**Background**

Schools and hobby clubs teach walking gaits and leg geometry on a six-legged spider robot. They need one that students can program, handle, watch at work and repair. We expect to sell 100 a year.

**Goals**

- Students can shift, raise and tilt the body over planted feet, and walk it with three feet always down.
- It carries a 100 g sensor or camera while walking.
- Each foot lifts at least 30 mm.
- It walks for 0.3 hours on a charge, at about 15 W.
- One hand control stops all leg motion. Resetting that control must not start anything.
- If power fails the body may sink, but it must come to rest on parts meant for it.
- A failed drive can be replaced with hand tools, and the battery without any.
- It looks like a spider, with its mechanism in view.

**Constraints**

- Walking on the spot or sitting, it stays inside a 500 mm square pen.
- Mass without payload is at most 1 kg.
- The course software runs on an Arduino Mega 2560 (101.6 x 53.3 mm, 5 V supply). This board must be carried, with its sockets open to view.
- The schools' balance chargers take 7.4 V packs.
- It is used indoors and dry, on floors from smooth boards to short carpet, with gaps up to 15 mm wide.
- Students do the wiring, so no power or signal plug may go on turned round or shifted by a pin.
- Parts and making should cost no more than €250 a robot at this volume.

# The design

**What the legs have to carry**

Shifting and tilting the body over planted feet takes three driven joints in each leg, so 18 drives. Two joints would save six drives, but foot height and reach could no longer be set separately.

My first mass budget is 750 g. Allowing for all the sheet and leads, I estimate 0.87 kg, so I size the joints for 0.97 kg with the payload, or 9.5 N. In a tripod, the single middle foot stands 136 mm from the centreline and the two corner feet 94.5 mm. The middle foot therefore carries 9.5 × 94.5 / 230.5 = 3.9 N. That is the load case for a leg.

**Standing tall to spare the drives**

The cost aim points to 9 g micro servos with plastic gears: 0.18 N m at stall, of which I count half, 0.09 N m, as lasting. Stronger metal-geared servos would cost more eighteen times over and add mass.

A spider's usual stance, with the thigh level and the shin upright, puts the foot 67 mm out from the lift axis. That asks about 3.8 N × 67 mm = 0.25 N m, and the servo stalls. So the robot stands tall, with its ankles 140 mm below the upper plate and only 57 mm (middle) or 63 mm (corner) from the swing axes. The lift axis is 38 mm out, which leaves a middle-leg lever of 19 mm, or 21 mm at the ends of the 30 mm stroke.

| Axis | Needed in the tripod | Servo, lasting / stall |
|---|---|---|
| Swing | mainly floor scrub, to be tested | 0.09 / 0.18 N m |
| Lift | 3.9 N × 21 mm = 0.082 N m | 0.09 / 0.18 N m |
| Knee | 3.9 N × 17.3 mm = 0.067 N m | 0.09 / 0.18 N m |

A corner foot reaches 36 mm from its lift axis at one end of the stroke, but it carries only 2.3 N there, which asks the same of the lift. For weight alone, with the payload centred, the lift figure is an upper bound. Part of the weight is the legs' own and does not pass through the lifts; allowing for that, I estimate 0.067 N m.

**Leg lengths inside the pen**

The thigh is 67 mm between axes and the shin 85 mm. The robot is widest when it sits: 79 mm to the middle hip, 38 to the lift axis, 66 along the thigh and about 31 to the tip of the shin's crest. That is 214 mm a side, or 428 mm in all. Walking, the raised knees reach about 410 mm.

**Two plates, so that every joint has two bearings**

A single body plate would be lighter, but each swing servo's small output bush would then take the leg's whole tilting moment, 3.9 N × 59 mm = 0.23 N m. With a second plate 18 mm below the first, a pivot under the lower plate shares it. The bracket's two leaves are 38 mm apart, so each sees 6 N sideways. The foot's upward 3.9 N still pulls along the servo's output, because the lower pivot has 0.6 mm of end play.

Lift and knee follow the same rule: the horn drives one cheek of a fork, and a nylon shoulder screw carries the other. The 3.9 mm shoulder turns in a 4 mm reamed hole and screws into a tapped aluminium bush staked into the inner link. The horn screw has the same shoulder, so one link serves left and right legs.

Driving the joints directly avoids rods and belts. Two small screws, 7 and 13 mm out, clock each link to its horn. The outer one alone would bear 0.18 N m / 13 mm = 14 N at stall.

**Folded sheet for the links**

At 600 of each leg link a year, moulding does not pay. Four moulds (hip, thigh, shin and foot) at an assumed €3,000 each would add €120 to every robot in the first year. Laser-cut 5052-H32 aluminium needs no mould, folds at an inside radius of 1 mm (1.2 mm in the foot) and can be polished instead of painted. Lower plate and thigh are 0.8 mm; upper plate, hip parts and shin 1 mm; the foot 1.2 mm.

Two folded cheeks never line up exactly, so the fork bores are reamed in line after folding. The pivots leave 0.6 mm of end play for stray widths. Ornamental cuts give the spider look at no extra operation.

The hip turns from a vertical to a horizontal axis. One cross-shaped blank could do it, but with folds in both directions, and an error on either axis would scrap both. I use two plain U-shaped pieces back to back, set square by two spring pins and held by four nylon screws.

**Feet that cross gaps**

A pointed shin tip would be simpler and scrub less, but it can drop into a 15 mm gap. Each leg gets a flat sole, about 59 x 59 mm with four claws, that rocks freely on the ankle axis so that the floor levels it.

**Where the body lands without power**

Servos have no brake. A tall rest under the belly would spoil ground clearance, so the legs end the fall: a tab on each shin cheek meets the thigh's lower edge at 133° of knee bend. I estimate up to 30 N on a tab. At its root that gives 30 N × 3.8 mm / (12 × 1² / 6 mm³) = 57 MPa, against a yield of about 190. If the feet slide outward instead, four rubber bumpers 16 mm under the lower plate take the landing.

**Power, stop and plugs**

Eighteen stalled servos draw 18 × 0.7 = 12.6 A, far beyond what the controller can pass on. A separate board feeds them from three 5 V, 5 A converters, one for each pair of legs (4.2 A stalled). A shorted lead could heat up on a converter's full 5 A, so each servo has its own resettable fuse on that board. It holds 0.75 A, just over the 0.7 A of a stalled servo, and trips at 1.5 A. This rating, and the voltage that the fuse costs a stalled servo, are to be tested.

The two-cell pack holds 7.4 V × 0.85 Ah = 6.3 Wh, and 15 W for 0.3 h takes 4.5 Wh. It lies between the plates under two hook-and-loop straps and slides out at the rear.

The stop toggle clears a latch that enables the servo rails. Only a fresh signal from the controller sets it again. Board plugs are keyed, and pegs in the controller's sockets meet blank ways in its plugs.

**Leads across moving joints**

Leads are tied on the thigh, in the hip and on the body's arm, with a free loop between two ties at each joint that they cross, so nothing slides in a grommet. They run between the plates and come up through one slot beside the servo board.

**Assembly and service**

Bushes and standoffs are staked first. Thigh servos enter from the open underside, and their screws go in from the horn's side, clear of the leads. Forks go on next, then feet. Swing servos are tipped into the upper plate and the plates are joined. Each finished leg slides over its body arm. Boards and battery come last.

To change a thigh servo, the fork comes off and the lead's ties are cut. The new lead is cut to length, crimped and tied.

**Check against the brief**

- Body shift, raise and tilt: met for small moves on six feet, on weight shared evenly: rising from the stops asks 9.5 N / 6 × 47 mm = 0.074 of 0.09 N m in a middle knee. The ankle rocks about one axis only, so in some tilts a sole stands on its edge; its grip there is to be tested. Three feet down in the gait: met.
- 100 g payload: to be tested on smooth floors, missed on carpet. A bracket to hold it above the boards isn't in the model yet. With the load over the body's centre, weight alone asks at most 0.082 of 0.09 N m, a thin margin. Wide soles scrub, and on a grippy floor such as carpet I estimate up to 0.1 N m in a middle lift, which is over the lasting torque but under stall. So the six lift servos must be stronger ones of the same size, with 2 × 0.1 N m and a quarter more for the guess, or 0.25 N m, at stall on 5 V; their cost, mass and current have to be worked out, and with them their fuses, the converters' spare 0.8 A and, for a metal output shaft, their horn screws. Swing and knee servos feel the scrub too and are to be tested on carpet.
- Foot lift of 30 mm: 35 mm commanded; sag under load to be tested.
- 0.3 h at 15 W: met on capacity, 4.5 of a new pack's 6.3 Wh; the draw and the yield down to the 6.8 V cut-off are to be tested.
- Stop: partly met. The latch cuts all drive at once, but the legs still move as the body sinks onto its stops. Holding the body up would take brakes on twelve joints or servos left live. May it sink after a stop too, as it may when power fails? Restart: resetting the toggle starts nothing; the controller's start routine is still to be written.
- Rest without power: stops and bumpers are provided; landing to be tested. A sudden cut still jolts the plastic gears, by an estimated 0.25 to 0.35 N m, so the controller must sit the robot down before any planned switching off; that routine is still to be written. A stop or a power failure leaves no time for it, so gears that bear twice the stall torque, or softer stops, have to be found.
- Repair: met, with a screwdriver, cutters, a crimping tool, new ties and fresh thread lock for the pivot screws. Battery without tools: met.
- Spider look, mechanism in view: met.
- 500 mm pen: met, 428 mm. Feet that slide out after a power cut can exceed it.
- 1 kg: met as drawn, at an estimated 0.87 kg; the stronger lift servos and the payload's bracket must add no more than 0.13 kg in all.
- Controller carried with open sockets: met. 7.4 V pack with balance plug: met.
- Indoor floors with 15 mm gaps: the sole spans them; grip to be tested.
- Plugs turned or shifted: missed by the controller's two. Its 1 x 10 plug also goes on four pins along, or turned round and five pins along, where it puts 5 V on ground. Its 2 x 12 plug also goes on turned round and shifted by one pin both along and across, with one column of pins in the air. More pegs, and a longer loom plug with blank ways for them, must stop that. There is no loose ground lead for a probe, as its single pin could not be keyed. The 1 x 10 plug still has a second ground pin, without a lead: without that pin, the plug could go on shifted by one. A servo plug can still go on another servo's header.
- €250: not costed; it must be, with the stronger lift servos. Micro servos, sheet without moulds and links common to both sides serve it.

Other trade-offs: poses with the foot far out from the hip are only for raised legs, the swing servos' outputs carry the legs' upward thrust (wear to be tested), and the joints are unsealed.

To the buyer: the model that follows does not have the stronger lift servos, the payload's bracket or the extra pegs yet, and the servo board's converters and latch are specified but not drawn. It should not go to schools before all these are in, the jolt on the gears is solved, the routines for starting and for sitting down are written, the tests named above are passed and you have answered the question about the stop.

design.py (build123d, millimetres) builds the pieces and their assembly, and ends with product, the parts list, where each made piece names the folder of its shop programs. Its other words: bodies: what moves as one, the first standing still; joins: how the copies of a body hold; joints: a tree, each at 0 in the pose drawn; flexible: thin and springy; stops: copies that meet at the end of a range; cables: drawn only; order: each copy with the way it comes from, and how far; show: about six seconds of the product at work; set: formed after fitting; yearly: how many are made in a year; spec: the ratings, loads, sizes and flows of such a product; drives: what moves each axis; tools: tool points with their payload; balances: it walks, flies, swims or balances. Part 1 of 2:

FILE: design.py
"""Six-legged spider robot: folded, polished aluminium links, 18 micro servos, a Mega controller and a servo power board."""

import math
from collections import defaultdict

from build123d import *


# Sheet
T = 0.8  # thigh and lower plate
FORK_T = 1.0  # hip bracket, hip yoke and shin
PLATE_T = 1.0  # upper plate
FOOT_T = 1.2  # one wing of the sole bears the whole robot
BEND_R, FOOT_BEND_R = 1.0, 1.2  # inside radius of the folds
BEND_K = {T: 0.43, FORK_T: 0.38, FOOT_T: 0.38}
FOLD, FORK_FOLD, FOOT_FOLD = BEND_R + T, BEND_R + FORK_T, FOOT_BEND_R + FOOT_T  # outer face to the start of a fold
M2_CLEAR, M3_CLEAR = 2.2, 3.4
CENTRE_HOLE = 4.0  # reamed in line; takes the shoulder of the horn screw or of the pivot screw, so that one link serves left and right
SHOULDER_D = CENTRE_HOLE - 0.1  # as ordered; a nylon shoulder swells by 0.03 in room air and still runs free
PILOT_DEPTH = 0.6  # of the recess in a horn or bush that centres the shoulder

# Micro servo, 9 g size; z = 0 is the underside of its ears and the lead leaves at +x
CASE_L, CASE_W = 22.8, 12.2
CASE_UP, CASE_DOWN = 6.8, 15.9
CASE_END = 6.1  # output to the nearer end
CASE_MID = CASE_END - CASE_L / 2
EARS_L, EAR_T, EAR_PITCH = 32.3, 2.5, 27.8
EAR_X = (CASE_MID + EAR_PITCH / 2, CASE_MID - EAR_PITCH / 2)
BOSS_D, BOSS_H, GEAR_D = 11.6, 4.0, 5.6
SPLINE_D, SPLINE_H, SPLINE_TEETH, SPLINE_SUNK = 4.8, 3.0, 21, 4.0  # 21-tooth micro servo spline
SPLINE_TOP = CASE_UP + BOSS_H + SPLINE_H
HORN_TOP, HORN_T, HORN_HUB, HORN_REACH = SPLINE_TOP + 1.2, 1.5, 7.2, 15.0
ARM_ROW = (4.0, 7.0, 10.0, 13.0)  # the row of holes over a horn
ARM_HOLES = ARM_ROW[1::2]  # two of them take screws, which clock the link to 0.5 degrees and bear 14 N at stall
ARM_CLEAR, ARM_PILOT = 1.7, 1.2  # the screws pass through the whole arm and work as shear pins
LEAD_Z, WIRE_D = -11.9, 1.1

# Cable ties, one on each side of every joint that a lead crosses
TIE_W, TIE_T, TIE_HEAD = 2.5, 1.0, (4.7, 5.0, 3.6)
TIE_SPAN, TIE_GRIP = 3.4, 4.2  # inside the loop: across the flat leads, and through leads and sheet
TIE_SLOT = (3.6, 1.4)
THIGH_TIE_X, HIP_TIE_Z, BODY_TIE_X = 13.0, 4.5, -32.0  # round the lift servo, on the hip's webs, on the body's arm

# Body; z = 0 is the top of the upper plate and +x is the front
CORNER_X, CORNER_Y, MIDDLE_Y = 88.0, 50.0, 79.0  # swing axes
CORNER_ANGLE = 45.0
BODY_L, BODY_W, ARM_W = 164.0, 92.0, 26.0
MIDDLE_BLEND, CORNER_BLEND = 18.0, 30.0
POST_L, TOP_POST_L, MEGA_POST_L, SHORT_POST_L, POST_AF = 18.0, 22.0, 25.0, 10.0, 5.5
POST_TAP = 8.0  # depth of the thread in a male-female post
SIDE_POSTS = [(sx * x, sy * 41.0) for x in (33.0, 57.0) for sx in (1, -1) for sy in (1, -1)]
END_POSTS = [(sx * 76.0, sy * 13.0) for sx in (1, -1) for sy in (1, -1)]
POSTS = SIDE_POSTS + END_POSTS
LOWER_TOP = -PLATE_T - POST_L
LOWER_BOTTOM = LOWER_TOP - T
# A swing servo is tipped in from above: lead and lead end first, then the case turns down about that end, which takes 23.5 of window.
# Both ear holes stay closed, with one thickness of web, so each nut has its whole seat
SERVO_WINDOW = (EAR_PITCH - M2_CLEAR - 2 * PLATE_T, CASE_W + 0.5)
BATTERY_L, BATTERY_W, BATTERY_H = 88.0, 18.0, 14.0  # lies between the plates and slides out between the rear posts
BATTERY_X = -24.0
PAD_T = 2.0  # foam between battery and lower plate
STRAP_X, STRAP_W, STRAP_T = 18.0, 10.0, 1.2
STRAP_SLOT = (14.0, 3.0)
# Rubber feet on short posts under the four end posts: if the feet slide apart, the body lands on them before a lift reaches the end of its range
BUMPER_D, BUMPER_TIP_D, BUMPER_H = 12.0, 10.0, 6.0
BUMPER_HOLE, BUMPER_SINK, BUMPER_SEAT, BUMPER_WASHER = 3.3, 6.8, 2.2, (8.4, 1.0)
BUMPER_TOP = LOWER_BOTTOM - SHORT_POST_L
UPPER_WINDOWS = ((29.0, 9.0, 60.0, 40.0), (-32.0, 0.0, 28.0, 30.0))  # x, y, length and width; they save weight under the boards
LOWER_WINDOWS = ((48.0, 0.0, 44.0, 30.0), (0.0, 27.0, 62.0, 20.0), (0.0, -27.0, 62.0, 20.0))  # none lies under the battery
WINDOW_R = 6.0

# Stop switch: a miniature toggle at the open left edge of the upper plate, behind the controller
STOP = Pos(-23.0, 38.0) * Rot(0, 0, 90)
STOP_CASE, STOP_THREAD, STOP_PITCH, STOP_BUSH_L, STOP_HOLE = (13.2, 7.9, 9.7), 6.0, 0.75, 9.0, 6.2
STOP_KEY = (0.8, 0.4)  # width and depth of the tongue in the hole that keeps the switch from turning
STOP_NUT_AF, STOP_NUT_H = 8.0, 2.0
STOP_PIVOT, STOP_BALL_D, STOP_LEVER_L, STOP_TILT = 7.0, 4.3, 12.5, 12.5
STOP_TAGS, STOP_TAG_L = (-4.7, 0.0), 4.2
STOP_LEAD_AT, STOP_LEAD_HOLE = (-23.0, 23.0), 8.0

# Pivots: a tapped bush is staked into the inner link, and the fork turns on the shoulder of the screw that goes into it
FORK_GAP = 2.5  # between a fork and the link inside it
PIVOT_HOLE = 8.0  # reamed
PIVOT_END_PLAY = 0.6  # takes up what two folded widths stray
PIVOT_FLANGE_D, PIVOT_FLANGE_L = 9.5, FORK_GAP - PIVOT_END_PLAY
PIVOT_THREAD, PIVOT_PITCH, PIVOT_THREAD_L, PIVOT_SHOULDER_L = 3.0, 0.5, 3.0, 2.5
STAKE_H, STAKE_LIP, STAKE_GROOVE = 0.3, 0.4, 0.5  # a ring punch spreads the shank's end over the sheet
STAKE_PLAY, STAKE_LEAD = 0.1, 0.15  # of the shank as turned
BUSH_CHAMFER = 0.4  # leads the fork on

# Hip: a bracket and a yoke, crossed and screwed back to back
HIP_W, HIP_BACK, HIP_POINT = 35.0, 17.5, 25.0
HIP_TOP = HORN_TOP + FORK_T
HIP_BOTTOM = LOWER_BOTTOM - FORK_GAP - FORK_T
POINT_R = 5.0
COXA = 38.0  # swing axis to lift axis
YOKE_H, YOKE_SHOULDER, YOKE_POINT = 33.0, -6.0, 24.0
YOKE_BACK = COXA - HIP_BACK
LIFT_Z = HIP_TOP - YOKE_H / 2
HIP_SCREW_Z, HIP_SCREW_Y = 9.5, 9.5
HIP_LOW_SCREW_Y = 12.0  # the lower pair stands clear of the grommet
HIP_SCREWS = [(s * y, z) for y, z in ((HIP_SCREW_Y, HIP_SCREW_Z), (HIP_LOW_SCREW_Y, -HIP_SCREW_Z)) for s in (1, -1)]
HIP_PIN_D, HIP_PIN_L, HIP_PINS = 2.0, 4.0, ((13.5, 0.0), (-13.5, 0.0))  # spring pins set the yoke square to the bracket
LEAD_HOLE, LEAD_HOLE_DROP = 12.0, 7.0  # through both webs
GUARD_WALL, GUARD_LIP = 1.0, 1.0  # rubber that lines the holes for the leads
YOKE_SIDE_SLIT = ((-10.0, 9.0), (10.0, 4.0), (-3.0, 4.5))
YOKE_BACK_SLIT = ((-11.5, 7.0), (-11.5, -7.0), (-8.0, 0.0))
SLIT_R = 0.4

# Thigh
FEMUR = 67.0  # lift axis to knee axis
THIGH_W, THIGH_R = 32.0, 16.0
THIGH_WEB = (9.0, 65.0)
THIGH_RELIEFS = (4.0, 0.0)  # slits that shorten the folds at the web's two ends
STANDOFF_D, STANDOFF_L = 3.2, 10.0  # swage standoff, bored for M2: its shank, and its height over the cheek's outer face
STANDOFF_BODY_D, STANDOFF_RIM_H = 4.0, 0.3  # leaves a servo 1 mm of play; the rim is rolled over outside the cheek
THIGH_SERVO_Y = THIGH_W / 2 - STANDOFF_L - EAR_T
STANDOFF_X = (-EAR_X[0], -EAR_X[1], FEMUR + EAR_X[1], FEMUR + EAR_X[0])
FORK_INSIDE = THIGH_W + 2 * FORK_GAP  # yoke and shin
FORK_W = FORK_INSIDE + 2 * FORK_T

# Shin; x runs from the knee to the ankle
TIBIA = 85.0
KNEE_R, ANKLE_R = 17.0, 8.0
SHIN_TAPER = math.degrees(math.asin((KNEE_R - ANKLE_R) / TIBIA))
CREST_L, CREST_W, CREST_R = 40.0, 20.0, 1.5  # an ornament that carries no load; it takes a set from about 29 N sideways
SHIN_WEB = (14.0, 74.0)
SHIN_RELIEFS = (5.0, 5.0)
LIP_W, LIP_L, LIP_ANGLE = 28.0, 8.0, 45.0
ROSETTE_SLOTS, ROSETTE_IN, ROSETTE_OUT = 16, 9.5, 14.0
SPEAR_MIDDLE = ((20.0, 8.0), (20.0, -8.0), (28.5, 0.0))
SPEAR_SIDE = ((22.5, 9.5), (31.5, 1.2), (56.0, 2.0))
CREST_MIDDLE = ((-35.0, 5.0), (-35.0, -5.0), (-24.5, 0.0))
CREST_SIDE = ((-20.0, 10.0), (-22.5, 2.5), (-35.0, 7.5))
SHIN_EYE_X, SHIN_EYE_D = 68.0, 2.5
# Knee stop: a tab folded inward from the back edge of each cheek meets the thigh's lower edge, 36 from the knee. Without power the robot
# sinks onto these tabs, and its weight passes from sheet to sheet, not through gears or horns
KNEE_STOP, TAB_L, TAB_REACH = 133, 12.0, 7.0
TAB_SLANT = math.radians(180 - KNEE_STOP + SHIN_TAPER)
TAB_FROM = (THIGH_R + (KNEE_R + FORK_FOLD) * math.cos(TAB_SLANT)) / math.sin(TAB_SLANT)  # along the back edge

# Foot; the origin is on the ankle axis
ANKLE_H = 11.0
CLAW_GAP, CLAW_POINT, CLAW_R = 14.0, 41.0, 4.0
WING_POINT, WING_R, BRIDGE_R, BRIDGE_HOLE = 30.0, 5.0, 13.0, 3.0
FOOT_EARS_W, FOOT_EAR_R, LANCE_GAP = 24.0, 5.0, 1.2
ANKLE_HOLE = 6.0  # reamed
ANKLE_BUSH_D, ANKLE_END_PLAY = 7.5, 0.8
ANKLE_BUSH_L = (FORK_INSIDE - FOOT_EARS_W - ANKLE_END_PLAY) / 2
EAR_FOLD = math.pi / 2 * (FOOT_BEND_R + BEND_K[FOOT_T] * FOOT_T)
FOOT_ROOT = FOOT_EARS_W / 2 - FOOT_FOLD
FOOT_EYE = FOOT_ROOT + EAR_FOLD + ANKLE_H - FOOT_FOLD  # where the ear's hole lay before it was folded up
FOOT_HALF = WING_POINT - WING_R * (math.hypot(CLAW_POINT, WING_POINT - CLAW_GAP / 2) / CLAW_POINT - 1)

# Controller, Arduino Mega 2560 outline and hole pattern; the USB socket is at x = 0
PCB_T, PIN = 1.6, 2.54
MEGA_OUTLINE = ((0, 0), (99.06, 0), (99.06, 1.27), (101.6, 3.81), (101.6, 38.1), (99.06, 40.64), (99.06, 51.82), (97.54, 53.34), (0, 53.34))
MEGA_FIXED = ((13.97, 2.54), (96.52, 2.54), (66.04, 35.56))
MEGA_SPARE = ((15.24, 50.8), (90.17, 50.8), (66.04, 7.62))
MEGA_STRIPS = ((36.83, 2.54), (59.69, 2.54), (82.55, 2.54), (54.61, 50.8), (77.47, 50.8))
MEGA_DOUBLE_X, MEGA_DOUBLE_Y, MEGA_DOUBLE_ROWS = 95.25, 29.21, 18
# Pegs in the controller's sockets meet blank ways in the two plugs. The loom's four lie in both columns and near both ends,
# so a plug that is turned round, or shifted along or across the strip, stands on one of them.
# The logic plug's spare GND pin carries no lead: it is there to meet a peg when that plug is shifted
MEGA_LOGIC_AT, MEGA_LOGIC_WAYS = (46.99, 2.54), ("peg", "5V", "GND", "spare GND", "peg", "between the strips", "A0", "A1", "A2", "A3")
MEGA_LOOM_ROWS, MEGA_LOOM_PEGS = 12, (33, 36, 37, 52)
MEGA_LOOM_WAYS = ["GND", "GND", *[52 - 2 * row + column for row in range(MEGA_LOOM_ROWS - 1) for column in (0, 1)]]
MEGA_LOOM_Y = MEGA_DOUBLE_Y - (MEGA_DOUBLE_ROWS - MEGA_LOOM_ROWS) * PIN / 2
SOCKET_H = 8.5
MEGA = Pos(15.0, -44.0, MEGA_POST_L) * Rot(0, 0, 131)

# Servo board
BOARD_L, BOARD_W, BOARD_R = 86.0, 56.0, 3.0
BOARD = Pos(29.0, 9.0, SHORT_POST_L)
BOARD_HOLES = [(sx * 39.0, sy * 24.0) for sx in (1, -1) for sy in (1, -1)]
CHANNELS, CHANNEL_PITCH, FIRST_CHANNEL_X, CHANNEL_ROWS = 18, 3.6, -27.0, (-22.6, -13.0)  # staggered, in two rows
CHANNEL_AT = [(FIRST_CHANNEL_X + k * CHANNEL_PITCH, CHANNEL_ROWS[k % 2]) for k in range(CHANNELS)]
CHANNEL_TURN = 270
LOOM_AT, LOOM_ROWS = (-37.5, 3.0), 10
LOGIC_AT, LOGIC_WAYS, STOP_HEADER_AT = (-1.27, 23.8), ("A3", "A2", "GND", "5V", "A0", "A1"), (-28.0, 23.8)
INLET_AT, INLET_PITCH = (38.0, 7.0), 5.0
FUSE, FUSE_Y = (1.6, 3.2, 0.8), -6.0  # resettable, size 1206; one for each channel, in a row behind the headers
HEADER_H, HEADER_PIN, PIN_UP, PIN_DOWN, PIN_HOLE = 2.5, 0.64, 6.0, 3.0, 1.0
KK_W, KK_BASE, KK_WALL, KK_WALL_H, KK_HOLE, KK_PLUG_H = 5.8, 3.2, 1.0, 11.7, 1.2, 12.8  # Molex KK 254, polarised
BOX_W, BOX_END, BOX_H, BOX_WALL, BOX_KEY = 8.9, 3.85, 9.0, 1.2, 4.5  # DIN 41651 box header
CONTACT_GAP = 0.6  # a socket's spring contact before the pin spreads it
PLUG_H = 14.0
INLET_H, INLET_PLUG_H, INLET_HOLE = 10.0, 7.0, 1.8
BALANCE_PLUG, BALANCE_PITCH = (9.8, 4.1, 7.5), 2.5  # JST XH, three ways
LEAD_SLOT, LEAD_SLOT_AT, LEAD_PITCH = (60.0, 11.0), (39.0, -27.0), 2.6  # in the upper plate, beside the channels
FIRST_LEAD_X, BATTERY_LEAD_X = 14.0, 63.0

# Ranges: swing from the body's arm, lift downward from level, knee from straight. The controller keeps legs off each other and
# off the body, which a foot reaches when the thigh is steep and the knee is folded right up, and each knee just short of its stop
SWING_RANGE, LIFT_RANGE, KNEE_RANGE = (-35, 35), (-60, 80), (25, 130)
ANKLE_RANGE = (-174.2, -0.2)  # the foot rocks freely until its claws meet the shin
FOOT_CLEAR_LIFT = 40  # the thigh rises by this much before the foot has room to rock right round
STALL_TORQUE, SERVO_SPEED = 0.18, 500  # N m, and degrees a second without load; half of stall is taken as the lasting torque

BODY = Pos(0, 0, 146) * Rot(-1.5, 3, 0)
LEGS = {  # swing axis, direction of the arm, side of the horns, side of the leads, first channel, then swing, slope of the shin and height of the foot
    "front right": ((CORNER_X, -CORNER_Y), -CORNER_ANGLE, -1, -1, 15, (-32, 80, 0)),
    "middle right": ((0, -MIDDLE_Y), -90, -1, -1, 3, (-28, 92, 63)),
    "rear right": ((-CORNER_X, -CORNER_Y), CORNER_ANGLE - 180, -1, 1, 0, (-19, 99, 0)),
    "rear left": ((-CORNER_X, CORNER_Y), 180 - CORNER_ANGLE, 1, 1, 6, (13, 103, 0)),
    "middle left": ((0, MIDDLE_Y), 90, 1, 1, 9, (12, 99, 0)),
    "front left": ((CORNER_X, CORNER_Y), CORNER_ANGLE, 1, 1, 12, (-28, 86, 0)),
}
ARMS = {leg: Pos(*row[0]) * Rot(0, 0, row[1]) for leg, row in LEGS.items()}

UP = (Align.CENTER, Align.CENTER, Align.MIN)
DOWN = (Align.CENTER, Align.CENTER, Align.MAX)


def polar(radius, angle):
    return radius * math.cos(math.radians(angle)), radius * math.sin(math.radians(angle))


def on_body(place, points):
    return [tuple((place * Pos(*p)).position)[:2] for p in points]


MEGA_POSTS, BOARD_POSTS = on_body(MEGA, MEGA_FIXED), on_body(BOARD, BOARD_HOLES)


# ---------------------------------------------------------------- sketches


def opening(corners, both_sides=False):
    """An ornamental triangle with eased corners."""
    with BuildSketch() as hole:
        with BuildLine():
            Polyline(*corners, close=True)
        make_face()
        fillet(hole.vertices(), SLIT_R)
        if both_sides:
            mirror(about=Plane.XZ)
    return hole.sketch


def leaf(root, shoulder, point, width):
    """A pointed leaf along x: straight from its root to the shoulder, then two arcs to the point."""
    way = math.copysign(1, point - root)
    with BuildSketch() as blade:
        with BuildLine():
            Polyline((root, 0), (root, width / 2), *([(shoulder, width / 2)] if shoulder != root else []))
            TangentArc((shoulder, width / 2), (point, 0), tangent=(way, 0))
            mirror(about=Plane.XZ)
        make_face()
        fillet(blade.vertices().sort_by_distance((point, 0))[0], POINT_R)
    return blade.sketch


def web_section(span, t, radius=BEND_R):
    """A web with its two folds, seen along them; the outer face lies on y = 0."""
    fold = radius + t
    with BuildSketch() as section:
        RectangleRounded(span, 4 * fold, fold, align=(Align.CENTER, Align.MIN))
        with Locations((0, t)):
            RectangleRounded(span - 2 * t, 4 * fold, radius, align=(Align.CENTER, Align.MIN), mode=Mode.SUBTRACT)
        Rectangle(span, fold, align=(Align.CENTER, Align.MIN), mode=Mode.INTERSECT)
    return section.sketch


def web_flat(span, t):
    """The same web between its folds."""
    with BuildSketch() as section:
        Rectangle(span - 2 * (BEND_R + t), t, align=(Align.CENTER, Align.MIN))
    return section.sketch


def tie_slots():
    """For a tie round leads that run along x."""
    with BuildSketch() as slots:
        with GridLocations(0, TIE_SPAN + TIE_T, 1, 2):
            SlotOverall(*TIE_SLOT)
    return slots.sketch


def hip_web_holes(under=0.0):
    """The holes that bracket and yoke share; x is across the leg, y is up from the lift axis. under: what a hole leaves for drill and reamer."""
    with BuildSketch() as holes:
        with Locations(*HIP_SCREWS):
            Circle(M3_CLEAR / 2)
        with Locations(*HIP_PINS):
            Circle((HIP_PIN_D - under) / 2)
        with Locations((0, -LEAD_HOLE_DROP)):
            Circle(LEAD_HOLE / 2)
        with Locations((0, HIP_TIE_Z)):
            add(tie_slots(), rotation=90)
    return holes.sketch


def hip_leaf(horn, under=0.0):
    with BuildSketch() as cap:
        add(leaf(HIP_BACK - FORK_FOLD, HIP_BACK - FORK_FOLD, -HIP_POINT, HIP_W))
        Circle((CENTRE_HOLE - under) / 2, mode=Mode.SUBTRACT)
        if horn:
            with Locations(*[(-r, 0) for r in ARM_ROW]):
                Circle(ARM_CLEAR / 2, mode=Mode.SUBTRACT)
    return cap.sketch


def yoke_cheek(under=0.0):
    with BuildSketch() as cheek:
        add(leaf(FORK_FOLD - YOKE_BACK, YOKE_SHOULDER, YOKE_POINT, YOKE_H))
        Circle((CENTRE_HOLE - under) / 2, mode=Mode.SUBTRACT)
        with Locations(*[(r, 0) for r in ARM_ROW]):
            Circle(ARM_CLEAR / 2, mode=Mode.SUBTRACT)
        add(opening(YOKE_SIDE_SLIT, both_sides=True), mode=Mode.SUBTRACT)
        add(opening(YOKE_BACK_SLIT), mode=Mode.SUBTRACT)
    return cheek.sketch


def thigh_cheek(under=0.0):
    with BuildSketch() as cheek:
        with Locations((FEMUR / 2, 0)):
            SlotCenterToCenter(FEMUR, 2 * THIGH_R)
        with Locations((0, 0), (FEMUR, 0)):
            Circle((PIVOT_HOLE - under) / 2, mode=Mode.SUBTRACT)  # horn hub on one side, pivot bush on the other
        with Locations(*[(x, 0) for x in STANDOFF_X]):
            Circle((STANDOFF_D - under) / 2, mode=Mode.SUBTRACT)  # standoffs on one side, the swaging anvil's way on the other
    return cheek.sketch


def shin_cheek(under=0.0):
    knee, ankle = Vector(polar(KNEE_R, 90 - SHIN_TAPER)), Vector(polar(ANKLE_R, 90 - SHIN_TAPER)) + Vector(TIBIA, 0)
    with BuildSketch() as cheek:
        with BuildLine():
            Line((-CREST_L, 0), (-CREST_L, CREST_W / 2))
            TangentArc(knee, (-CREST_L, CREST_W / 2), tangent=knee - ankle)
            Line(knee, ankle)
            TangentArc(ankle, (TIBIA + ANKLE_R, 0), tangent=ankle - knee)
            mirror(about=Plane.XZ)
        make_face()
        fillet([v for v in cheek.vertices().group_by(Axis.X)[0] if abs(v.Y) > 1], CREST_R)
        with Locations((0, 0), (TIBIA, 0)):
            Circle((CENTRE_HOLE - under) / 2, mode=Mode.SUBTRACT)
        with PolarLocations((ROSETTE_IN + ROSETTE_OUT) / 2, ROSETTE_SLOTS):
            SlotOverall(ROSETTE_OUT - ROSETTE_IN, ARM_CLEAR, mode=Mode.SUBTRACT)  # one slot takes the outer horn screw
        with Locations((-ARM_HOLES[0], 0)):
            Circle(ARM_CLEAR / 2, mode=Mode.SUBTRACT)
        for middle, side in ((SPEAR_MIDDLE, SPEAR_SIDE), (CREST_MIDDLE, CREST_SIDE)):
            add(opening(middle), mode=Mode.SUBTRACT)
            add(opening(side, both_sides=True), mode=Mode.SUBTRACT)
        with Locations((SHIN_EYE_X, 0)):
            Circle(SHIN_EYE_D / 2, mode=Mode.SUBTRACT)
    return cheek.sketch


def tongue(root, eye, radius):
    """A round-ended tab along y."""
    with BuildSketch() as tab:
        with Locations((0, root)):
            Rectangle(2 * radius, eye - root, align=(Align.CENTER, Align.MIN))
        with Locations((0, eye)):
            Circle(radius)
        with Locations((0, root)):
            Rectangle(4 * radius, 2 * radius, align=(Align.CENTER, Align.MAX), mode=Mode.SUBTRACT)
    return tab.sketch


def foot_sole():
    """Two wings with a claw at each end, the bridge between them, and the windows that the ears are lanced from."""
    with BuildSketch() as sole:
        Polygon((-CLAW_POINT, CLAW_GAP / 2), (CLAW_POINT, CLAW_GAP / 2), (0, WING_POINT), align=None)
        fillet(sole.vertices().group_by(Axis.Y)[0], CLAW_R)
        fillet(sole.vertices().sort_by(Axis.Y)[-1], WING_R)
        mirror(about=Plane.XZ)
        Circle(BRIDGE_R)
        fillet([v for v in sole.vertices() if abs(math.hypot(v.X, v.Y) - BRIDGE_R) < 0.01 and abs(v.Y) > 1], 1.5)
        with PolarLocations(0, 2):
            add(tongue(FOOT_ROOT, FOOT_EYE, FOOT_EAR_R + LANCE_GAP), mode=Mode.SUBTRACT)
        with GridLocations(2 * FOOT_EAR_R + LANCE_GAP, 2 * FOOT_ROOT, 2, 2):
            SlotOverall(2 * FOOT_T, LANCE_GAP, rotation=90, mode=Mode.SUBTRACT)  # bend reliefs
        Circle(BRIDGE_HOLE / 2, mode=Mode.SUBTRACT)
    return sole.sketch


def body_outline():
    """The star that both plates share, with the holes for the posts."""
    with BuildSketch() as star:
        Rectangle(BODY_L, BODY_W)
        for arm in ARMS.values():
            with Locations(arm * Pos(-ARM_W, 0)):
                SlotCenterToCenter(2 * ARM_W, ARM_W)
        roots = [v for v in star.vertices() if abs(abs(v.Y) - BODY_W / 2) < 0.01 or abs(abs(v.X) - BODY_L / 2) < 0.01]
        fillet([v for v in roots if abs(v.X) > ARM_W], CORNER_BLEND)
        fillet([v for v in star.vertices() if abs(v.X) < ARM_W and abs(abs(v.Y) - BODY_W / 2) < 0.01], MIDDLE_BLEND)
        with Locations(*POSTS):
            Circle(M3_CLEAR / 2, mode=Mode.SUBTRACT)
    return star.sketch


def upper_plate_blank():
    with BuildSketch() as plate:
        add(body_outline())
        with Locations(*[arm * Pos(CASE_MID, 0) for arm in ARMS.values()]):
            RectangleRounded(*SERVO_WINDOW, 0.5, mode=Mode.SUBTRACT)
        with Locations(*SWING_EARS):
            Circle(M2_CLEAR / 2, mode=Mode.SUBTRACT)
        with Locations(LEAD_SLOT_AT):
            SlotOverall(*LEAD_SLOT, mode=Mode.SUBTRACT)  # the leads come up here
        with Locations(STOP):
            Circle(STOP_HOLE / 2, mode=Mode.SUBTRACT)
        with Locations(STOP * Pos(STOP_THREAD / 2, 0)):
            Rectangle(2 * STOP_KEY[1], STOP_KEY[0])
        with Locations(STOP_LEAD_AT):
            Circle(STOP_LEAD_HOLE / 2, mode=Mode.SUBTRACT)
        with Locations(*MEGA_POSTS, *BOARD_POSTS):
            Circle(M3_CLEAR / 2, mode=Mode.SUBTRACT)
        for x, y, length, width in UPPER_WINDOWS:
            with Locations((x, y)):
                RectangleRounded(length, width, WINDOW_R, mode=Mode.SUBTRACT)
    return plate.sketch


def lower_plate_blank(under=0.0):
    with BuildSketch() as plate:
        add(body_outline())
        with Locations(*ARMS.values()):
            Circle((PIVOT_HOLE - under) / 2, mode=Mode.SUBTRACT)  # swing pivots
        with Locations(*[arm * Pos(BODY_TIE_X, 0) for arm in ARMS.values()]):
            add(tie_slots(), mode=Mode.SUBTRACT)
        with Locations((BATTERY_X, 0)), GridLocations(2 * STRAP_X, BATTERY_W + STRAP_SLOT[1], 2, 2):
            SlotOverall(*STRAP_SLOT, mode=Mode.SUBTRACT)  # battery straps
        for x, y, length, width in LOWER_WINDOWS:
            with Locations((x, y)):
                RectangleRounded(length, width, WINDOW_R, mode=Mode.SUBTRACT)
    return plate.sketch


SWING_EARS = [p for arm in ARMS.values() for p in on_body(arm, [(x, 0) for x in EAR_X])]
HIP_WEB = Plane((HIP_BACK, HIP_W / 2, (HIP_TOP + HIP_BOTTOM) / 2), x_dir=(0, 0, 1), z_dir=(0, -1, 0))
YOKE_WEB = Plane((-YOKE_BACK, 0, YOKE_H / 2), x_dir=(0, 1, 0), z_dir=(0, 0, -1))
THIGH_TOP = Plane((THIGH_WEB[0], 0, THIGH_R + FOLD), x_dir=(0, -1, 0), z_dir=(1, 0, 0))
SHIN_FRONT = Plane(Rot(0, SHIN_TAPER, 0) * Plane((SHIN_WEB[0], 0, KNEE_R + FORK_FOLD), x_dir=(0, -1, 0), z_dir=(1, 0, 0)).location)
SHIN_BACK = Plane(Rot(0, -SHIN_TAPER, 0) * Plane((TAB_FROM, 0, -KNEE_R - FORK_FOLD), x_dir=(0, 1, 0), z_dir=(1, 0, 0)).location)


def cheek_planes(span, t):
    return Plane.XZ.offset(span / 2 - t), Plane.XZ.offset(-span / 2)


# ---------------------------------------------------------------- made pieces


def make_upper_plate():
    with BuildPart() as plate:
        extrude(upper_plate_blank(), amount=PLATE_T, dir=(0, 0, -1))
    return plate.part


def make_lower_plate():
    with BuildPart() as plate:
        extrude(lower_plate_blank(), amount=T, dir=(0, 0, 1))
    return plate.part


def make_hip_bracket():
    with BuildPart() as bracket:
        with BuildSketch(HIP_WEB):
            add(web_section(HIP_TOP - HIP_BOTTOM, FORK_T))
        extrude(amount=HIP_W)
        for z, horn in ((HIP_TOP - FORK_T, True), (HIP_BOTTOM, False)):
            with BuildSketch(Plane.XY.offset(z)):
                add(hip_leaf(horn))
            extrude(amount=FORK_T)
        with BuildSketch(Plane.YZ.shift_origin((0, 0, LIFT_Z)).offset(HIP_BACK - FORK_T)):
            add(hip_web_holes())
        extrude(amount=FORK_T, mode=Mode.SUBTRACT)
    return bracket.part


def make_hip_yoke():
    with BuildPart() as yoke:
        with BuildSketch(YOKE_WEB):
            add(web_section(FORK_W, FORK_T))
        extrude(amount=YOKE_H)
        with BuildSketch(*cheek_planes(FORK_W, FORK_T)):
            add(yoke_cheek())
        extrude(amount=FORK_T)
        with BuildSketch(Plane.YZ.offset(-YOKE_BACK)):
            add(hip_web_holes())
        extrude(amount=FORK_T, mode=Mode.SUBTRACT)
    return yoke.part


def make_thigh():
    with BuildPart() as thigh:
        with BuildSketch(THIGH_TOP):
            add(web_flat(THIGH_W, T))
        extrude(amount=THIGH_WEB[1] - THIGH_WEB[0])
        with BuildSketch(THIGH_TOP.offset(THIGH_RELIEFS[0])):
            add(web_section(THIGH_W, T))
        extrude(amount=THIGH_WEB[1] - THIGH_WEB[0] - sum(THIGH_RELIEFS))
        with BuildSketch(*cheek_planes(THIGH_W, T)):
            add(thigh_cheek())
        extrude(amount=T)
    return thigh.part


def make_shin():
    with BuildPart() as shin:
        with BuildSketch(SHIN_FRONT):
            add(web_flat(FORK_W, FORK_T))
        extrude(amount=SHIN_WEB[1] - SHIN_WEB[0])
        with BuildSketch(SHIN_FRONT.offset(SHIN_RELIEFS[0])):
            add(web_section(FORK_W, FORK_T))
        extrude(amount=SHIN_WEB[1] - SHIN_WEB[0] - sum(SHIN_RELIEFS))
        with BuildSketch(*cheek_planes(FORK_W, FORK_T)):
            add(shin_cheek())
        extrude(amount=FORK_T)
        with BuildSketch(SHIN_BACK):  # the two tabs of the knee stop
            add(web_section(FORK_W, FORK_T))
            Rectangle(FORK_W - 2 * TAB_REACH, 2 * FORK_FOLD, mode=Mode.SUBTRACT)
        extrude(amount=TAB_L)
        with BuildSketch(SHIN_FRONT):  # the lip that closes the gap under the knee
            Rectangle(LIP_W, FORK_T, align=(Align.CENTER, Align.MIN))
        fold = Axis(SHIN_FRONT.from_local_coords((0, FORK_FOLD, 0)), SHIN_FRONT.x_dir)
        revolve(axis=fold, revolution_arc=LIP_ANGLE)
        with BuildSketch(Plane(SHIN_FRONT.location * Pos(0, FORK_FOLD) * Rot(LIP_ANGLE, 0, 0) * Pos(0, -FORK_FOLD))):
            Rectangle(LIP_W, FORK_T, align=(Align.CENTER, Align.MIN))
        extrude(amount=-LIP_L)
    return shin.part


def make_foot():
    with BuildPart() as foot:
        with BuildSketch(Plane.XY.offset(-ANKLE_H)):
            add(foot_sole())
        extrude(amount=FOOT_T)
        with BuildSketch(Plane.YZ.shift_origin((0, 0, -ANKLE_H))):
            add(web_section(FOOT_EARS_W, FOOT_T, FOOT_BEND_R))
        extrude(amount=FOOT_EAR_R, both=True)
        with BuildSketch(*cheek_planes(FOOT_EARS_W, FOOT_T)):
            add(tongue(FOOT_FOLD - ANKLE_H, 0, FOOT_EAR_R))
            Circle(ANKLE_HOLE / 2, mode=Mode.SUBTRACT)
        extrude(amount=FOOT_T)
        Hole(BRIDGE_HOLE / 2)
    return foot.part


def bush(collar_d, collar_l, hole, sheet, staked=True):
    """Its collar faces the fork at z = 0 and its shank is staked into the inner link; tapped through, with a recess for the screw's shoulder."""
    length = collar_l + sheet + STAKE_H
    with BuildPart() as part:
        Cylinder(collar_d / 2, collar_l, align=UP)
        chamfer(part.edges().sort_by(Axis.Z)[0], BUSH_CHAMFER)
        Cylinder((hole if staked else hole - STAKE_PLAY) / 2, length, align=UP)
        if staked:
            with Locations((0, 0, length)):
                Cylinder(hole / 2 + STAKE_LIP, STAKE_H, align=DOWN)
            with BuildSketch(Plane.XY.offset(length)):
                Circle(hole / 2 - STAKE_LIP)
                Circle(hole / 2 - STAKE_LIP - STAKE_GROOVE, mode=Mode.SUBTRACT)
            extrude(amount=-STAKE_H, mode=Mode.SUBTRACT)
        else:
            chamfer(part.edges().sort_by(Axis.Z)[-1], STAKE_LEAD)
        Cylinder(CENTRE_HOLE / 2, PILOT_DEPTH, align=UP, mode=Mode.SUBTRACT)
        Hole(PIVOT_THREAD / 2)
    return part.part


PIVOT_BUSH = (PIVOT_FLANGE_D, PIVOT_FLANGE_L, PIVOT_HOLE, T)
ANKLE_BUSH = (ANKLE_BUSH_D, ANKLE_BUSH_L, ANKLE_HOLE, FOOT_T)


def make_pivot_bush():
    return bush(*PIVOT_BUSH)


def make_ankle_bush():
    return bush(*ANKLE_BUSH)


def pin_grid(columns, rows):
    return [((c - (columns - 1) / 2) * PIN, (r - (rows - 1) / 2) * PIN) for r in range(rows) for c in range(columns)]


def make_servo_board():
    with BuildPart() as board:
        with BuildSketch():
            RectangleRounded(BOARD_L, BOARD_W, BOARD_R)
            with Locations(*BOARD_HOLES):
                Circle(3.2 / 2, mode=Mode.SUBTRACT)
            for spots, pins in ((CHANNEL_AT, pin_grid(1, 3)), ([LOGIC_AT], pin_grid(len(LOGIC_WAYS), 1)), ([STOP_HEADER_AT], pin_grid(2, 1))):
                with Locations(*spots), Locations(*pins):
                    Circle(KK_HOLE / 2, mode=Mode.SUBTRACT)
            with Locations(LOOM_AT), Locations(*pin_grid(2, LOOM_ROWS)):
                Circle(PIN_HOLE / 2, mode=Mode.SUBTRACT)
            with Locations(INLET_AT), GridLocations(0, INLET_PITCH, 1, 2):
                Circle(INLET_HOLE / 2, mode=Mode.SUBTRACT)
        extrude(amount=PCB_T)
    return board.part


# ---------------------------------------------------------------- bought pieces


def make_servo_case():
    with BuildPart() as case:
        with BuildSketch(Plane.XY.offset(-CASE_DOWN)), Locations((CASE_MID, 0)):
            RectangleRounded(CASE_L, CASE_W, 0.6)
        extrude(amount=CASE_DOWN + CASE_UP)
        with BuildSketch(Plane.XY.offset(-1), Plane.XY.offset(-10.2)), Locations((CASE_MID, 0)):  # seams between lid, middle and floor
            Rectangle(CASE_L + 1, CASE_W + 1)
            Rectangle(CASE_L - 0.5, CASE_W - 0.5, mode=Mode.SUBTRACT)
        extrude(amount=0.25, mode=Mode.SUBTRACT)
        with BuildSketch():
            with Locations((CASE_MID, 0)):
                RectangleRounded(EARS_L, CASE_W, 1)
            with Locations(*[(x, 0) for x in EAR_X]):
                Circle(2.2 / 2, mode=Mode.SUBTRACT)
        extrude(amount=EAR_T)
        with BuildSketch(Plane.XY.offset(CASE_UP)):
            Circle(BOSS_D / 2)
            with Locations((-BOSS_D / 2 - 0.8, 0)):
                Circle(GEAR_D / 2)
        extrude(amount=BOSS_H)
        with Locations((0, 0, CASE_UP + BOSS_H)):
            Cylinder(SPLINE_D / 2 + 0.05, SPLINE_SUNK, align=DOWN, mode=Mode.SUBTRACT)
        with Locations((CASE_END, 0, LEAD_Z)):
            Box(3, 3 * WIRE_D + 0.6, WIRE_D + 0.6, mode=Mode.SUBTRACT)  # where the lead comes out
    return case.part


def spline_section():
    with BuildSketch() as teeth:
        Polygon(*[polar(SPLINE_D / 2 - 0.25 * (k % 2), 180 * k / SPLINE_TEETH) for k in range(2 * SPLINE_TEETH)], align=None)
    return teeth.sketch


def make_servo_output():
    with BuildPart() as output:
        with Locations((0, 0, SPLINE_TOP - SPLINE_H)):
            Cylinder(SPLINE_D / 2, SPLINE_SUNK, align=DOWN)
        with BuildSketch(Plane.XY.offset(SPLINE_TOP - SPLINE_H)):
            add(spline_section())
        extrude(amount=SPLINE_H)
        with Locations((0, 0, SPLINE_TOP)):
            Cylinder(1.6 / 2, 5, align=DOWN, mode=Mode.SUBTRACT)  # the horn screw forms its own thread
    return output.part


def make_servo_horn():
    with BuildPart() as horn:
        with Locations((0, 0, HORN_TOP)):
            Cylinder(HORN_HUB / 2, HORN_TOP - SPLINE_TOP + SPLINE_H - 0.5, align=DOWN)
        with BuildSketch(Plane.XY.offset(HORN_TOP - HORN_T)):
            Polygon((0, -3), (HORN_REACH - 2, -2), (HORN_REACH - 2, 2), (0, 3), align=None)
            with Locations((HORN_REACH - 2, 0)):
                Circle(2)
        extrude(amount=HORN_T)
        chamfer(horn.faces().sort_by(Axis.Z)[-1].edges(), 0.3)  # leads the fork on
        with Locations(*[(r, 0) for r in ARM_ROW[1:]]):
            Hole(ARM_PILOT / 2)
        with Locations((0, 0, HORN_TOP)):
            Cylinder(CENTRE_HOLE / 2, PILOT_DEPTH, align=DOWN, mode=Mode.SUBTRACT)
        with BuildSketch(Plane.XY.offset(SPLINE_TOP)):
            add(spline_section())
        extrude(amount=-SPLINE_H, mode=Mode.SUBTRACT)
        Hole(2.2 / 2)
    return horn.part


def pan_screw(d, length, head_d, head_h, shoulder_l=0.0):
    with BuildPart() as screw:
        Cylinder(head_d / 2, head_h, align=UP)
        fillet(screw.edges().sort_by(Axis.Z)[-1], head_h / 2)
        if shoulder_l:
            Cylinder(SHOULDER_D / 2, shoulder_l, align=DOWN)
            chamfer(screw.edges().filter_by(GeomType.CIRCLE).sort_by(Axis.Z)[0], 0.15)
        Cylinder(d / 2, length, align=DOWN)
        chamfer(screw.edges().filter_by(GeomType.CIRCLE).sort_by(Axis.Z)[0], 0.12 * d)
        with Locations((0, 0, head_h)), PolarLocations(0, 2, angular_range=180):
            Box(head_d / 2, d / 5, head_h / 2, align=DOWN, mode=Mode.SUBTRACT)  # cross recess
    return screw.part


def make_hip_screw():
    return pan_screw(3, 5, 5.6, 2.4)


def make_post_screw():
    return pan_screw(3, 8, 5.6, 2.4)


def make_pivot_screw():
    return pan_screw(PIVOT_THREAD, PIVOT_SHOULDER_L + PIVOT_THREAD_L, 6, 2, PIVOT_SHOULDER_L)


def make_ear_screw():
    return pan_screw(2, 6, 4, 1.6)


def make_standoff_screw():
    return pan_screw(2, 16, 4, 1.6)


HORN_SHOULDER_L = FORK_T + PILOT_DEPTH - 0.1  # stops short of the recess's floor, so the head clamps the link


def make_horn_screw():
    return pan_screw(2, 6.5, 5.5, 1.3, HORN_SHOULDER_L)


def make_arm_screw():
    return pan_screw(1.6, 2.5, 2.8, 0.8)


def hexagon(length, bore_depth, stud=0.0):
    """An M3 hexagon on z = 0, tapped from the top, with or without a threaded stud below."""
    with BuildPart() as part:
        Cylinder(0.59 * POST_AF, length, align=UP)
        chamfer(part.edges().filter_by(GeomType.CIRCLE), 0.4)
        with BuildSketch():
            RegularPolygon(POST_AF / 2, 6, major_radius=False, rotation=30)
        extrude(amount=length, mode=Mode.INTERSECT)
        with Locations((0, 0, length)):
            Cylinder(3 / 2, bore_depth, align=DOWN, mode=Mode.SUBTRACT)
        if stud:
            Cylinder(3 / 2, stud, align=DOWN)
            chamfer(part.edges().group_by(Axis.Z)[0], 0.3)
    return part.part


def make_nylon_nut():
    return hexagon(2.4, 2.4)


def make_ear_nut():
    with BuildPart() as nut:  # DIN 562 M2; the servo's case keeps it from turning
        Box(4, 4, 1.2, align=UP)
        Hole(2 / 2)
    return nut.part


def make_post():
    return hexagon(POST_L, POST_L)


def make_controller_post():
    return hexagon(MEGA_POST_L, MEGA_POST_L)


def make_short_post():
    return hexagon(SHORT_POST_L, POST_TAP, stud=6)


def make_top_post():
    return hexagon(TOP_POST_L, POST_TAP, stud=8)


def make_hip_pin():
    with BuildPart() as pin:  # ISO 8752, as fitted
        Cylinder(HIP_PIN_D / 2, HIP_PIN_L)
        chamfer(pin.edges().filter_by(GeomType.CIRCLE), 0.25)
        Hole(HIP_PIN_D / 2 - 0.4)
        Box(0.25, HIP_PIN_D, HIP_PIN_L, align=(Align.CENTER, Align.MIN, Align.CENTER), mode=Mode.SUBTRACT)
    return pin.part


def cable_tie(span, grip):
    """Drawn tight round what runs along x and lies on z = 0; its head is underneath."""
    with BuildPart() as tie:
        with BuildSketch(Plane.YZ), Locations((0, grip / 2)):
            RectangleRounded(span + 2 * TIE_T, grip + 2 * TIE_T, TIE_T)
            Rectangle(span, grip, mode=Mode.SUBTRACT)
        extrude(amount=TIE_W / 2, both=True)
        Box(*TIE_HEAD, align=DOWN)
        with BuildSketch(Plane.XY.offset(-TIE_T)):  # the slot in the head, round the tail
            Rectangle(TIE_W + 0.6, 2 * TIE_T)
            Rectangle(TIE_W, TIE_T, mode=Mode.SUBTRACT)
        extrude(amount=-TIE_HEAD[2], mode=Mode.SUBTRACT)
    return tie.part


def make_lead_tie():
    return cable_tie(TIE_SPAN, TIE_GRIP)


def make_servo_tie():
    return cable_tie(CASE_UP + CASE_DOWN, CASE_W + 2 * WIRE_D)


def make_bumper():
    with BuildPart() as bumper:
        Cone(BUMPER_TIP_D / 2, BUMPER_D / 2, BUMPER_H, align=DOWN)
        fillet(bumper.edges().sort_by(Axis.Z)[0], 0.8)
        Hole(BUMPER_HOLE / 2)
        with Locations((0, 0, -BUMPER_SEAT)):
            Cylinder(BUMPER_SINK / 2, BUMPER_H, align=DOWN, mode=Mode.SUBTRACT)
            Cylinder(BUMPER_WASHER[0] / 2, BUMPER_WASHER[1], align=UP, mode=Mode.SUBTRACT)
    return bumper.part


def make_bumper_washer():
    with BuildPart() as washer:  # moulded into the bumper
        with BuildSketch(Plane.XY.offset(-BUMPER_SEAT)):
            Circle(BUMPER_WASHER[0] / 2)
            Circle(BUMPER_HOLE / 2, mode=Mode.SUBTRACT)
        extrude(amount=BUMPER_WASHER[1])
    return washer.part


def make_stop_switch():
    """The case seats behind the plate at z = 0; the lever swings along x."""
    with BuildPart() as switch:
        Cylinder(STOP_THREAD / 2, STOP_BUSH_L, align=UP)
        chamfer(switch.edges().sort_by(Axis.Z)[-1], 0.4)
        with Locations((STOP_THREAD / 2, 0)):
            Box(2 * STOP_KEY[1] + 0.2, STOP_KEY[0] + 0.2, STOP_BUSH_L, align=UP, mode=Mode.SUBTRACT)  # keyway
        with Locations((0, 0, STOP_PIVOT - STOP_BALL_D / 2)):
            Cylinder(STOP_BALL_D / 2 + 0.05, STOP_BUSH_L, align=UP, mode=Mode.SUBTRACT)
        Box(*STOP_CASE, align=DOWN)
        with Locations(*[(x, 0, -STOP_CASE[2]) for x in STOP_TAGS]):
            Box(0.8, 2, STOP_TAG_L, align=DOWN)
    return switch.part


def make_stop_lever():
    with BuildPart() as lever:
        Sphere(STOP_BALL_D / 2)
        Cone(1, 1.5, STOP_LEVER_L, align=UP)
        fillet(lever.edges().sort_by(Axis.Z)[-1], 1)
    return lever.part


def make_stop_nut():
    with BuildPart() as nut:
        with BuildSketch():
            RegularPolygon(STOP_NUT_AF / 2, 6, major_radius=False)
            Circle(STOP_THREAD / 2, mode=Mode.SUBTRACT)
        extrude(amount=STOP_NUT_H)
    return nut.part


def make_servo_standoff():
    with BuildPart() as standoff:
        Cylinder(STANDOFF_D / 2, T, align=UP)
        with Locations((0, 0, T)):
            Cylinder(STANDOFF_BODY_D / 2, STANDOFF_L - T, align=UP)
        chamfer(standoff.edges().sort_by(Axis.Z)[-1], 0.2)
        Cylinder(STANDOFF_BODY_D / 2, STANDOFF_RIM_H, align=DOWN)
        Hole(M2_CLEAR / 2)
    return standoff.part


def block(length, width, height, radius=0.3):
    with BuildPart() as part:
        with BuildSketch():
            RectangleRounded(length, width, radius)
        extrude(amount=height)
    return part.part


def header_pins(columns, rows, base):
    with BuildPart() as pins:
        with Locations((0, 0, -PIN_DOWN)), Locations(*pin_grid(columns, rows)):
            Box(HEADER_PIN, HEADER_PIN, PIN_DOWN + base + PIN_UP, align=UP)
    return pins.part


def keyed_header(ways):
    """Pins along x; the wall at -y keys and locks the plug."""
    with BuildPart() as header:
        Box(ways * PIN, KK_W, KK_BASE, align=UP)
        with Locations((0, (KK_WALL - KK_W) / 2)):
            Box((ways - 1) * PIN, KK_WALL, KK_WALL_H, align=UP)
        add(header_pins(ways, 1, KK_BASE))
    return header.part


def keyed_plug(ways):
    """Its two ribs straddle the header's wall; turned round or shifted, it stands on that wall."""
    with BuildPart() as plug:
        Box(ways * PIN + 0.5, KK_W, KK_PLUG_H, align=UP)
        chamfer(plug.faces().sort_by(Axis.Z)[0].edges(), 0.3)
        with Locations((0, (KK_WALL - KK_W) / 2)):
            Box((ways - 1) * PIN + 0.3, KK_WALL + 0.2, KK_PLUG_H, align=UP, mode=Mode.SUBTRACT)
        with Locations(*pin_grid(ways, 1)):
            Box(CONTACT_GAP, CONTACT_GAP, PIN_UP + 0.5, align=UP, mode=Mode.SUBTRACT)
            with Locations((0, 0, KK_PLUG_H)):
                Box(1.6, 1.6, 2, align=DOWN, mode=Mode.SUBTRACT)
    return plug.part


def socket_strip(columns, rows):
    with BuildPart() as strip:
        Box(columns * PIN, rows * PIN, SOCKET_H, align=UP)
        with Locations((0, 0, SOCKET_H)), Locations(*pin_grid(columns, rows)):
            Box(CONTACT_GAP, CONTACT_GAP, PIN_UP + 0.5, align=DOWN, mode=Mode.SUBTRACT)
    return strip.part


def wire_plug(columns, rows, male=False, blank=()):
    """A 2.54 mm crimp housing; its mating face is on z = 0 and the wires enter from above. The blank ways have no contact."""
    with BuildPart() as plug:
        Box(columns * PIN, rows * PIN, PLUG_H, align=UP)
        with Locations(*[at for k, at in enumerate(pin_grid(columns, rows)) if k not in blank]):
            if male:
                Box(HEADER_PIN, HEADER_PIN, PIN_UP, align=DOWN)
            else:
                Box(CONTACT_GAP, CONTACT_GAP, PIN_UP + 0.5, align=UP, mode=Mode.SUBTRACT)
            with Locations((0, 0, PLUG_H)):
                Box(1.6, 1.6, 2, align=DOWN, mode=Mode.SUBTRACT)
    return plug.part


LOGIC_PEGS = [k for k, name in enumerate(MEGA_LOGIC_WAYS) if name == "peg"]
LOOM_PEGS = [MEGA_LOOM_WAYS.index(pin) for pin in MEGA_LOOM_PEGS]


def make_servo_header():
    return keyed_header(3)


def make_servo_fuse():
    return block(*FUSE)


def make_logic_header():
    return keyed_header(len(LOGIC_WAYS))


def make_stop_header():
    return keyed_header(2)


def make_loom_header():
    with BuildPart() as header:
        Box(BOX_W, LOOM_ROWS * PIN + 2 * BOX_END, BOX_H, align=UP)
        with Locations((0, 0, HEADER_H)):
            Box(BOX_W - 2 * BOX_WALL, LOOM_ROWS * PIN + 2 * (BOX_END - BOX_WALL), BOX_H, align=UP, mode=Mode.SUBTRACT)
            Box(BOX_W, BOX_KEY, BOX_H, align=(Align.MAX, Align.CENTER, Align.MIN), mode=Mode.SUBTRACT)  # keyway
        add(header_pins(2, LOOM_ROWS, HEADER_H))
    return header.part


def make_servo_plug():
    return keyed_plug(3)


def make_logic_socket():
    return keyed_plug(len(LOGIC_WAYS))


def make_stop_plug():
    return keyed_plug(2)

def make_loom_socket():
    with BuildPart() as socket:
        add(wire_plug(2, LOOM_ROWS))
        with Locations((-PIN, 0)):
            Box(BOX_W / 2 - PIN - 0.3, BOX_KEY - 0.6, BOX_H, align=(Align.MAX, Align.CENTER, Align.MIN))  # key
    return socket.part


def make_loom_plug():
    return wire_plug(2, MEGA_LOOM_ROWS, male=True, blank=LOOM_PEGS)


def make_logic_plug():
    return wire_plug(len(MEGA_LOGIC_WAYS), 1, male=True, blank=LOGIC_PEGS)


def make_key_peg():
    with BuildPart() as peg:
        Box(HEADER_PIN, HEADER_PIN, PIN_UP, align=DOWN)
    return peg.part


def make_balance_plug():
    with BuildPart() as plug:
        Box(*BALANCE_PLUG, align=UP)
        with Locations((0, BALANCE_PLUG[1] / 2)), GridLocations(2 * BALANCE_PITCH, 0, 2, 1):
            Box(0.8, 1.6, BALANCE_PLUG[2], align=UP)  # keys
        with Locations((0, 0, BALANCE_PLUG[2])), GridLocations(BALANCE_PITCH, 0, 3, 1):
            Box(1.6, 1.6, 2, align=DOWN, mode=Mode.SUBTRACT)
    return plug.part


def make_battery_inlet():
    with BuildPart() as inlet:  # XT30, upright on the board
        add(block(5.2, 10.2, INLET_H, 1.5))
        with Locations((0, 0, INLET_H)):
            Box(3.8, 8.4, 6, align=DOWN, mode=Mode.SUBTRACT)
        with GridLocations(0, INLET_PITCH, 1, 2):
            Cylinder(INLET_HOLE / 2 - 0.1, PIN_DOWN, align=DOWN)
    return inlet.part


def make_battery_plug():
    with BuildPart() as plug:  # XT30
        add(block(5.2, 10.2, INLET_PLUG_H, 1.5))
        Box(3.84, 8.44, 5.5, align=DOWN)
        with Locations((0, 0, INLET_PLUG_H)), GridLocations(0, INLET_PITCH, 1, 2):
            Cylinder(1.3, 2, align=DOWN, mode=Mode.SUBTRACT)
    return plug.part


def make_battery():
    with BuildPart() as pack:
        Box(BATTERY_L, BATTERY_W, BATTERY_H, align=UP)
        fillet(pack.edges().filter_by(Axis.X), 2)
    return pack.part


def make_battery_pad():
    return block(BATTERY_L + 2, BATTERY_W, PAD_T)


def make_battery_strap():
    stack = T + PAD_T + BATTERY_H
    with BuildPart() as strap:
        with BuildSketch(Plane.YZ), Locations((0, BATTERY_H - stack / 2)):
            RectangleRounded(BATTERY_W + 2 * STRAP_T, stack + 2 * STRAP_T, STRAP_T)
            Rectangle(BATTERY_W, stack, mode=Mode.SUBTRACT)
        extrude(amount=STRAP_W / 2, both=True)
    return strap.part


def grommet(hole, wall):
    """Lines a hole in a wall that lies between z = -wall and z = 0."""
    with BuildPart() as ring:
        with BuildSketch(Plane.XY.offset(-wall)):
            add(hole)
        extrude(amount=wall)
        with BuildSketch(Plane.XY, Plane.XY.offset(-wall - GUARD_LIP)):
            add(hole)
            offset(amount=GUARD_LIP)
        extrude(amount=GUARD_LIP)
        with BuildSketch():
            add(hole)
            offset(amount=-GUARD_WALL)
        extrude(amount=wall + GUARD_LIP, both=True, mode=Mode.SUBTRACT)
        ends = ring.edges().group_by(Axis.Z)
        fillet(ends[0] + ends[-1], 0.5)
    return ring.part


def make_hip_grommet():
    return grommet(Circle(LEAD_HOLE / 2), 2 * FORK_T)


def make_slot_grommet():
    return grommet(SlotOverall(*LEAD_SLOT), PLATE_T)


def make_stop_grommet():
    return grommet(Circle(STOP_LEAD_HOLE / 2), PLATE_T)


def make_controller_board():
    with BuildPart() as board:
        with BuildSketch():
            Polygon(*MEGA_OUTLINE, align=None)
            with Locations(*MEGA_FIXED, *MEGA_SPARE):
                Circle(3.2 / 2, mode=Mode.SUBTRACT)
        extrude(amount=PCB_T)
    return board.part


def make_controller_strip():
    return socket_strip(8, 1)


def make_controller_long_strip():
    return socket_strip(10, 1)


def make_controller_double_strip():
    return socket_strip(2, MEGA_DOUBLE_ROWS)


def make_controller_usb_socket():
    with BuildPart() as usb:  # USB type B
        add(block(16, 12, 11, 0.5))
        with BuildSketch(Plane.YZ.shift_origin((0, 0, 5.5)).offset(-8)):
            Polygon((-4.2, -3.9), (4.2, -3.9), (4.2, 2.4), (2.8, 3.9), (-2.8, 3.9), (-4.2, 2.4), align=None)
            Rectangle(5.6, 3.2, mode=Mode.SUBTRACT)
        extrude(amount=9, mode=Mode.SUBTRACT)
    return usb.part


def make_controller_jack():
    with BuildPart() as jack:  # 5.5 x 2.1 barrel jack
        with BuildSketch(Plane.YZ.offset(-6.5)):
            add(tongue(0, 6.5, 4.2))
        extrude(amount=13)
        with Locations((-5, 0, 0)):
            Box(3, 9, 11, align=UP)
        with BuildSketch(Plane.YZ.offset(-6.5)), Locations((0, 6.5)):
            Circle(3.1)
            Circle(1, mode=Mode.SUBTRACT)
        extrude(amount=9, mode=Mode.SUBTRACT)
    return jack.part


def make_controller_processor():
    return block(14, 14, 1.2)


def make_controller_chip():
    return block(5.5, 5, 1.4)


def make_controller_crystal():
    return block(4.6, 11, 3.5, 2.2)


def make_controller_capacitor():
    with BuildPart() as can:
        Cylinder(3.15, 5.5, align=UP)
        fillet(can.edges().sort_by(Axis.Z)[-1], 0.5)
    return can.part


def make_controller_button():
    with BuildPart() as button:
        add(block(6, 6, 2.5))
        Cylinder(1.6, 3.8, align=UP)
    return button.part


def make_controller_pins():
    with BuildPart() as header:
        Box(2 * PIN, 3 * PIN, HEADER_H, align=UP)
        with Locations(*pin_grid(2, 3)):
            Box(HEADER_PIN, HEADER_PIN, HEADER_H + PIN_UP, align=UP)
    return header.part


# ---------------------------------------------------------------- places, joints and order

places, bodies = defaultdict(list), defaultdict(list, body=[])
joints, drives, stops, joins, order, cables = [], [], [], [], [], []
FLIP = Rot(180, 0, 0)


def copy_of(piece, body, place):
    places[piece].append(place)
    bodies[body].append(f"{piece}-{len(places[piece])}")
    return bodies[body][-1]


def point(frame, *p):
    return [round(v, 4) for v in (frame * Pos(*p)).position]


def way(frame, *v):
    return [round(c, 6) for c in ((frame * Pos(*v)).position - frame.position).normalized()]


def step(copies, frame=None, direction=(0, 0, 1), travel=15):
    copies = [copies] if isinstance(copies, str) else copies
    return {"put": copies, "from": way(frame, *direction), "travel": travel} if frame else {"put": copies}


def angles(leg, swing, slope, height):
    """Swing, lift, knee and ankle that hold the foot level at that height, with the shin at that slope."""
    hip = BODY * ARMS[leg] * Rot(0, 0, swing)
    out, across, up = way(hip, 1, 0, 0)[2], way(hip, 0, 1, 0)[2], way(hip, 0, 0, 1)[2]
    level, upright = math.degrees(math.atan2(out, up)), math.hypot(out, up)
    ankle = height + ANKLE_H * upright + FOOT_HALF * abs(across)
    drop = point(hip, COXA, 0, LIFT_Z)[2] - ankle - TIBIA * upright * math.sin(math.radians(slope - level))
    lift = level + math.degrees(math.asin(drop / (FEMUR * upright)))
    return swing, lift, slope - lift, level - slope


POSE = {leg: angles(leg, *row[5]) for leg, row in LEGS.items()}


def frames(leg):
    swing, lift, knee, ankle = POSE[leg]
    hip = BODY * ARMS[leg] * Rot(0, 0, swing)
    yoke = hip * Pos(COXA, 0, LIFT_Z)
    thigh = yoke * Rot(0, lift, 0)
    shin = thigh * Pos(FEMUR, 0, 0) * Rot(0, knee, 0)
    return hip, yoke, thigh, shin, shin * Pos(TIBIA, 0, 0) * Rot(0, ankle, 0)


def sideways(side, y, turn=0):
    """A frame at y on that side of a leg, with z pointing out to that side."""
    return Pos(0, side * y, 0) * Rot(-90 * side, 0, 0) * Rot(0, 0, turn)


def pivot(body, piece, face):
    """A bush with its shoulder screw; face lies on the collar, with z pointing out toward the fork."""
    return copy_of(piece, body, face * FLIP), copy_of("Pivot screw", body, face * Pos(0, 0, PIVOT_SHOULDER_L - PILOT_DEPTH))
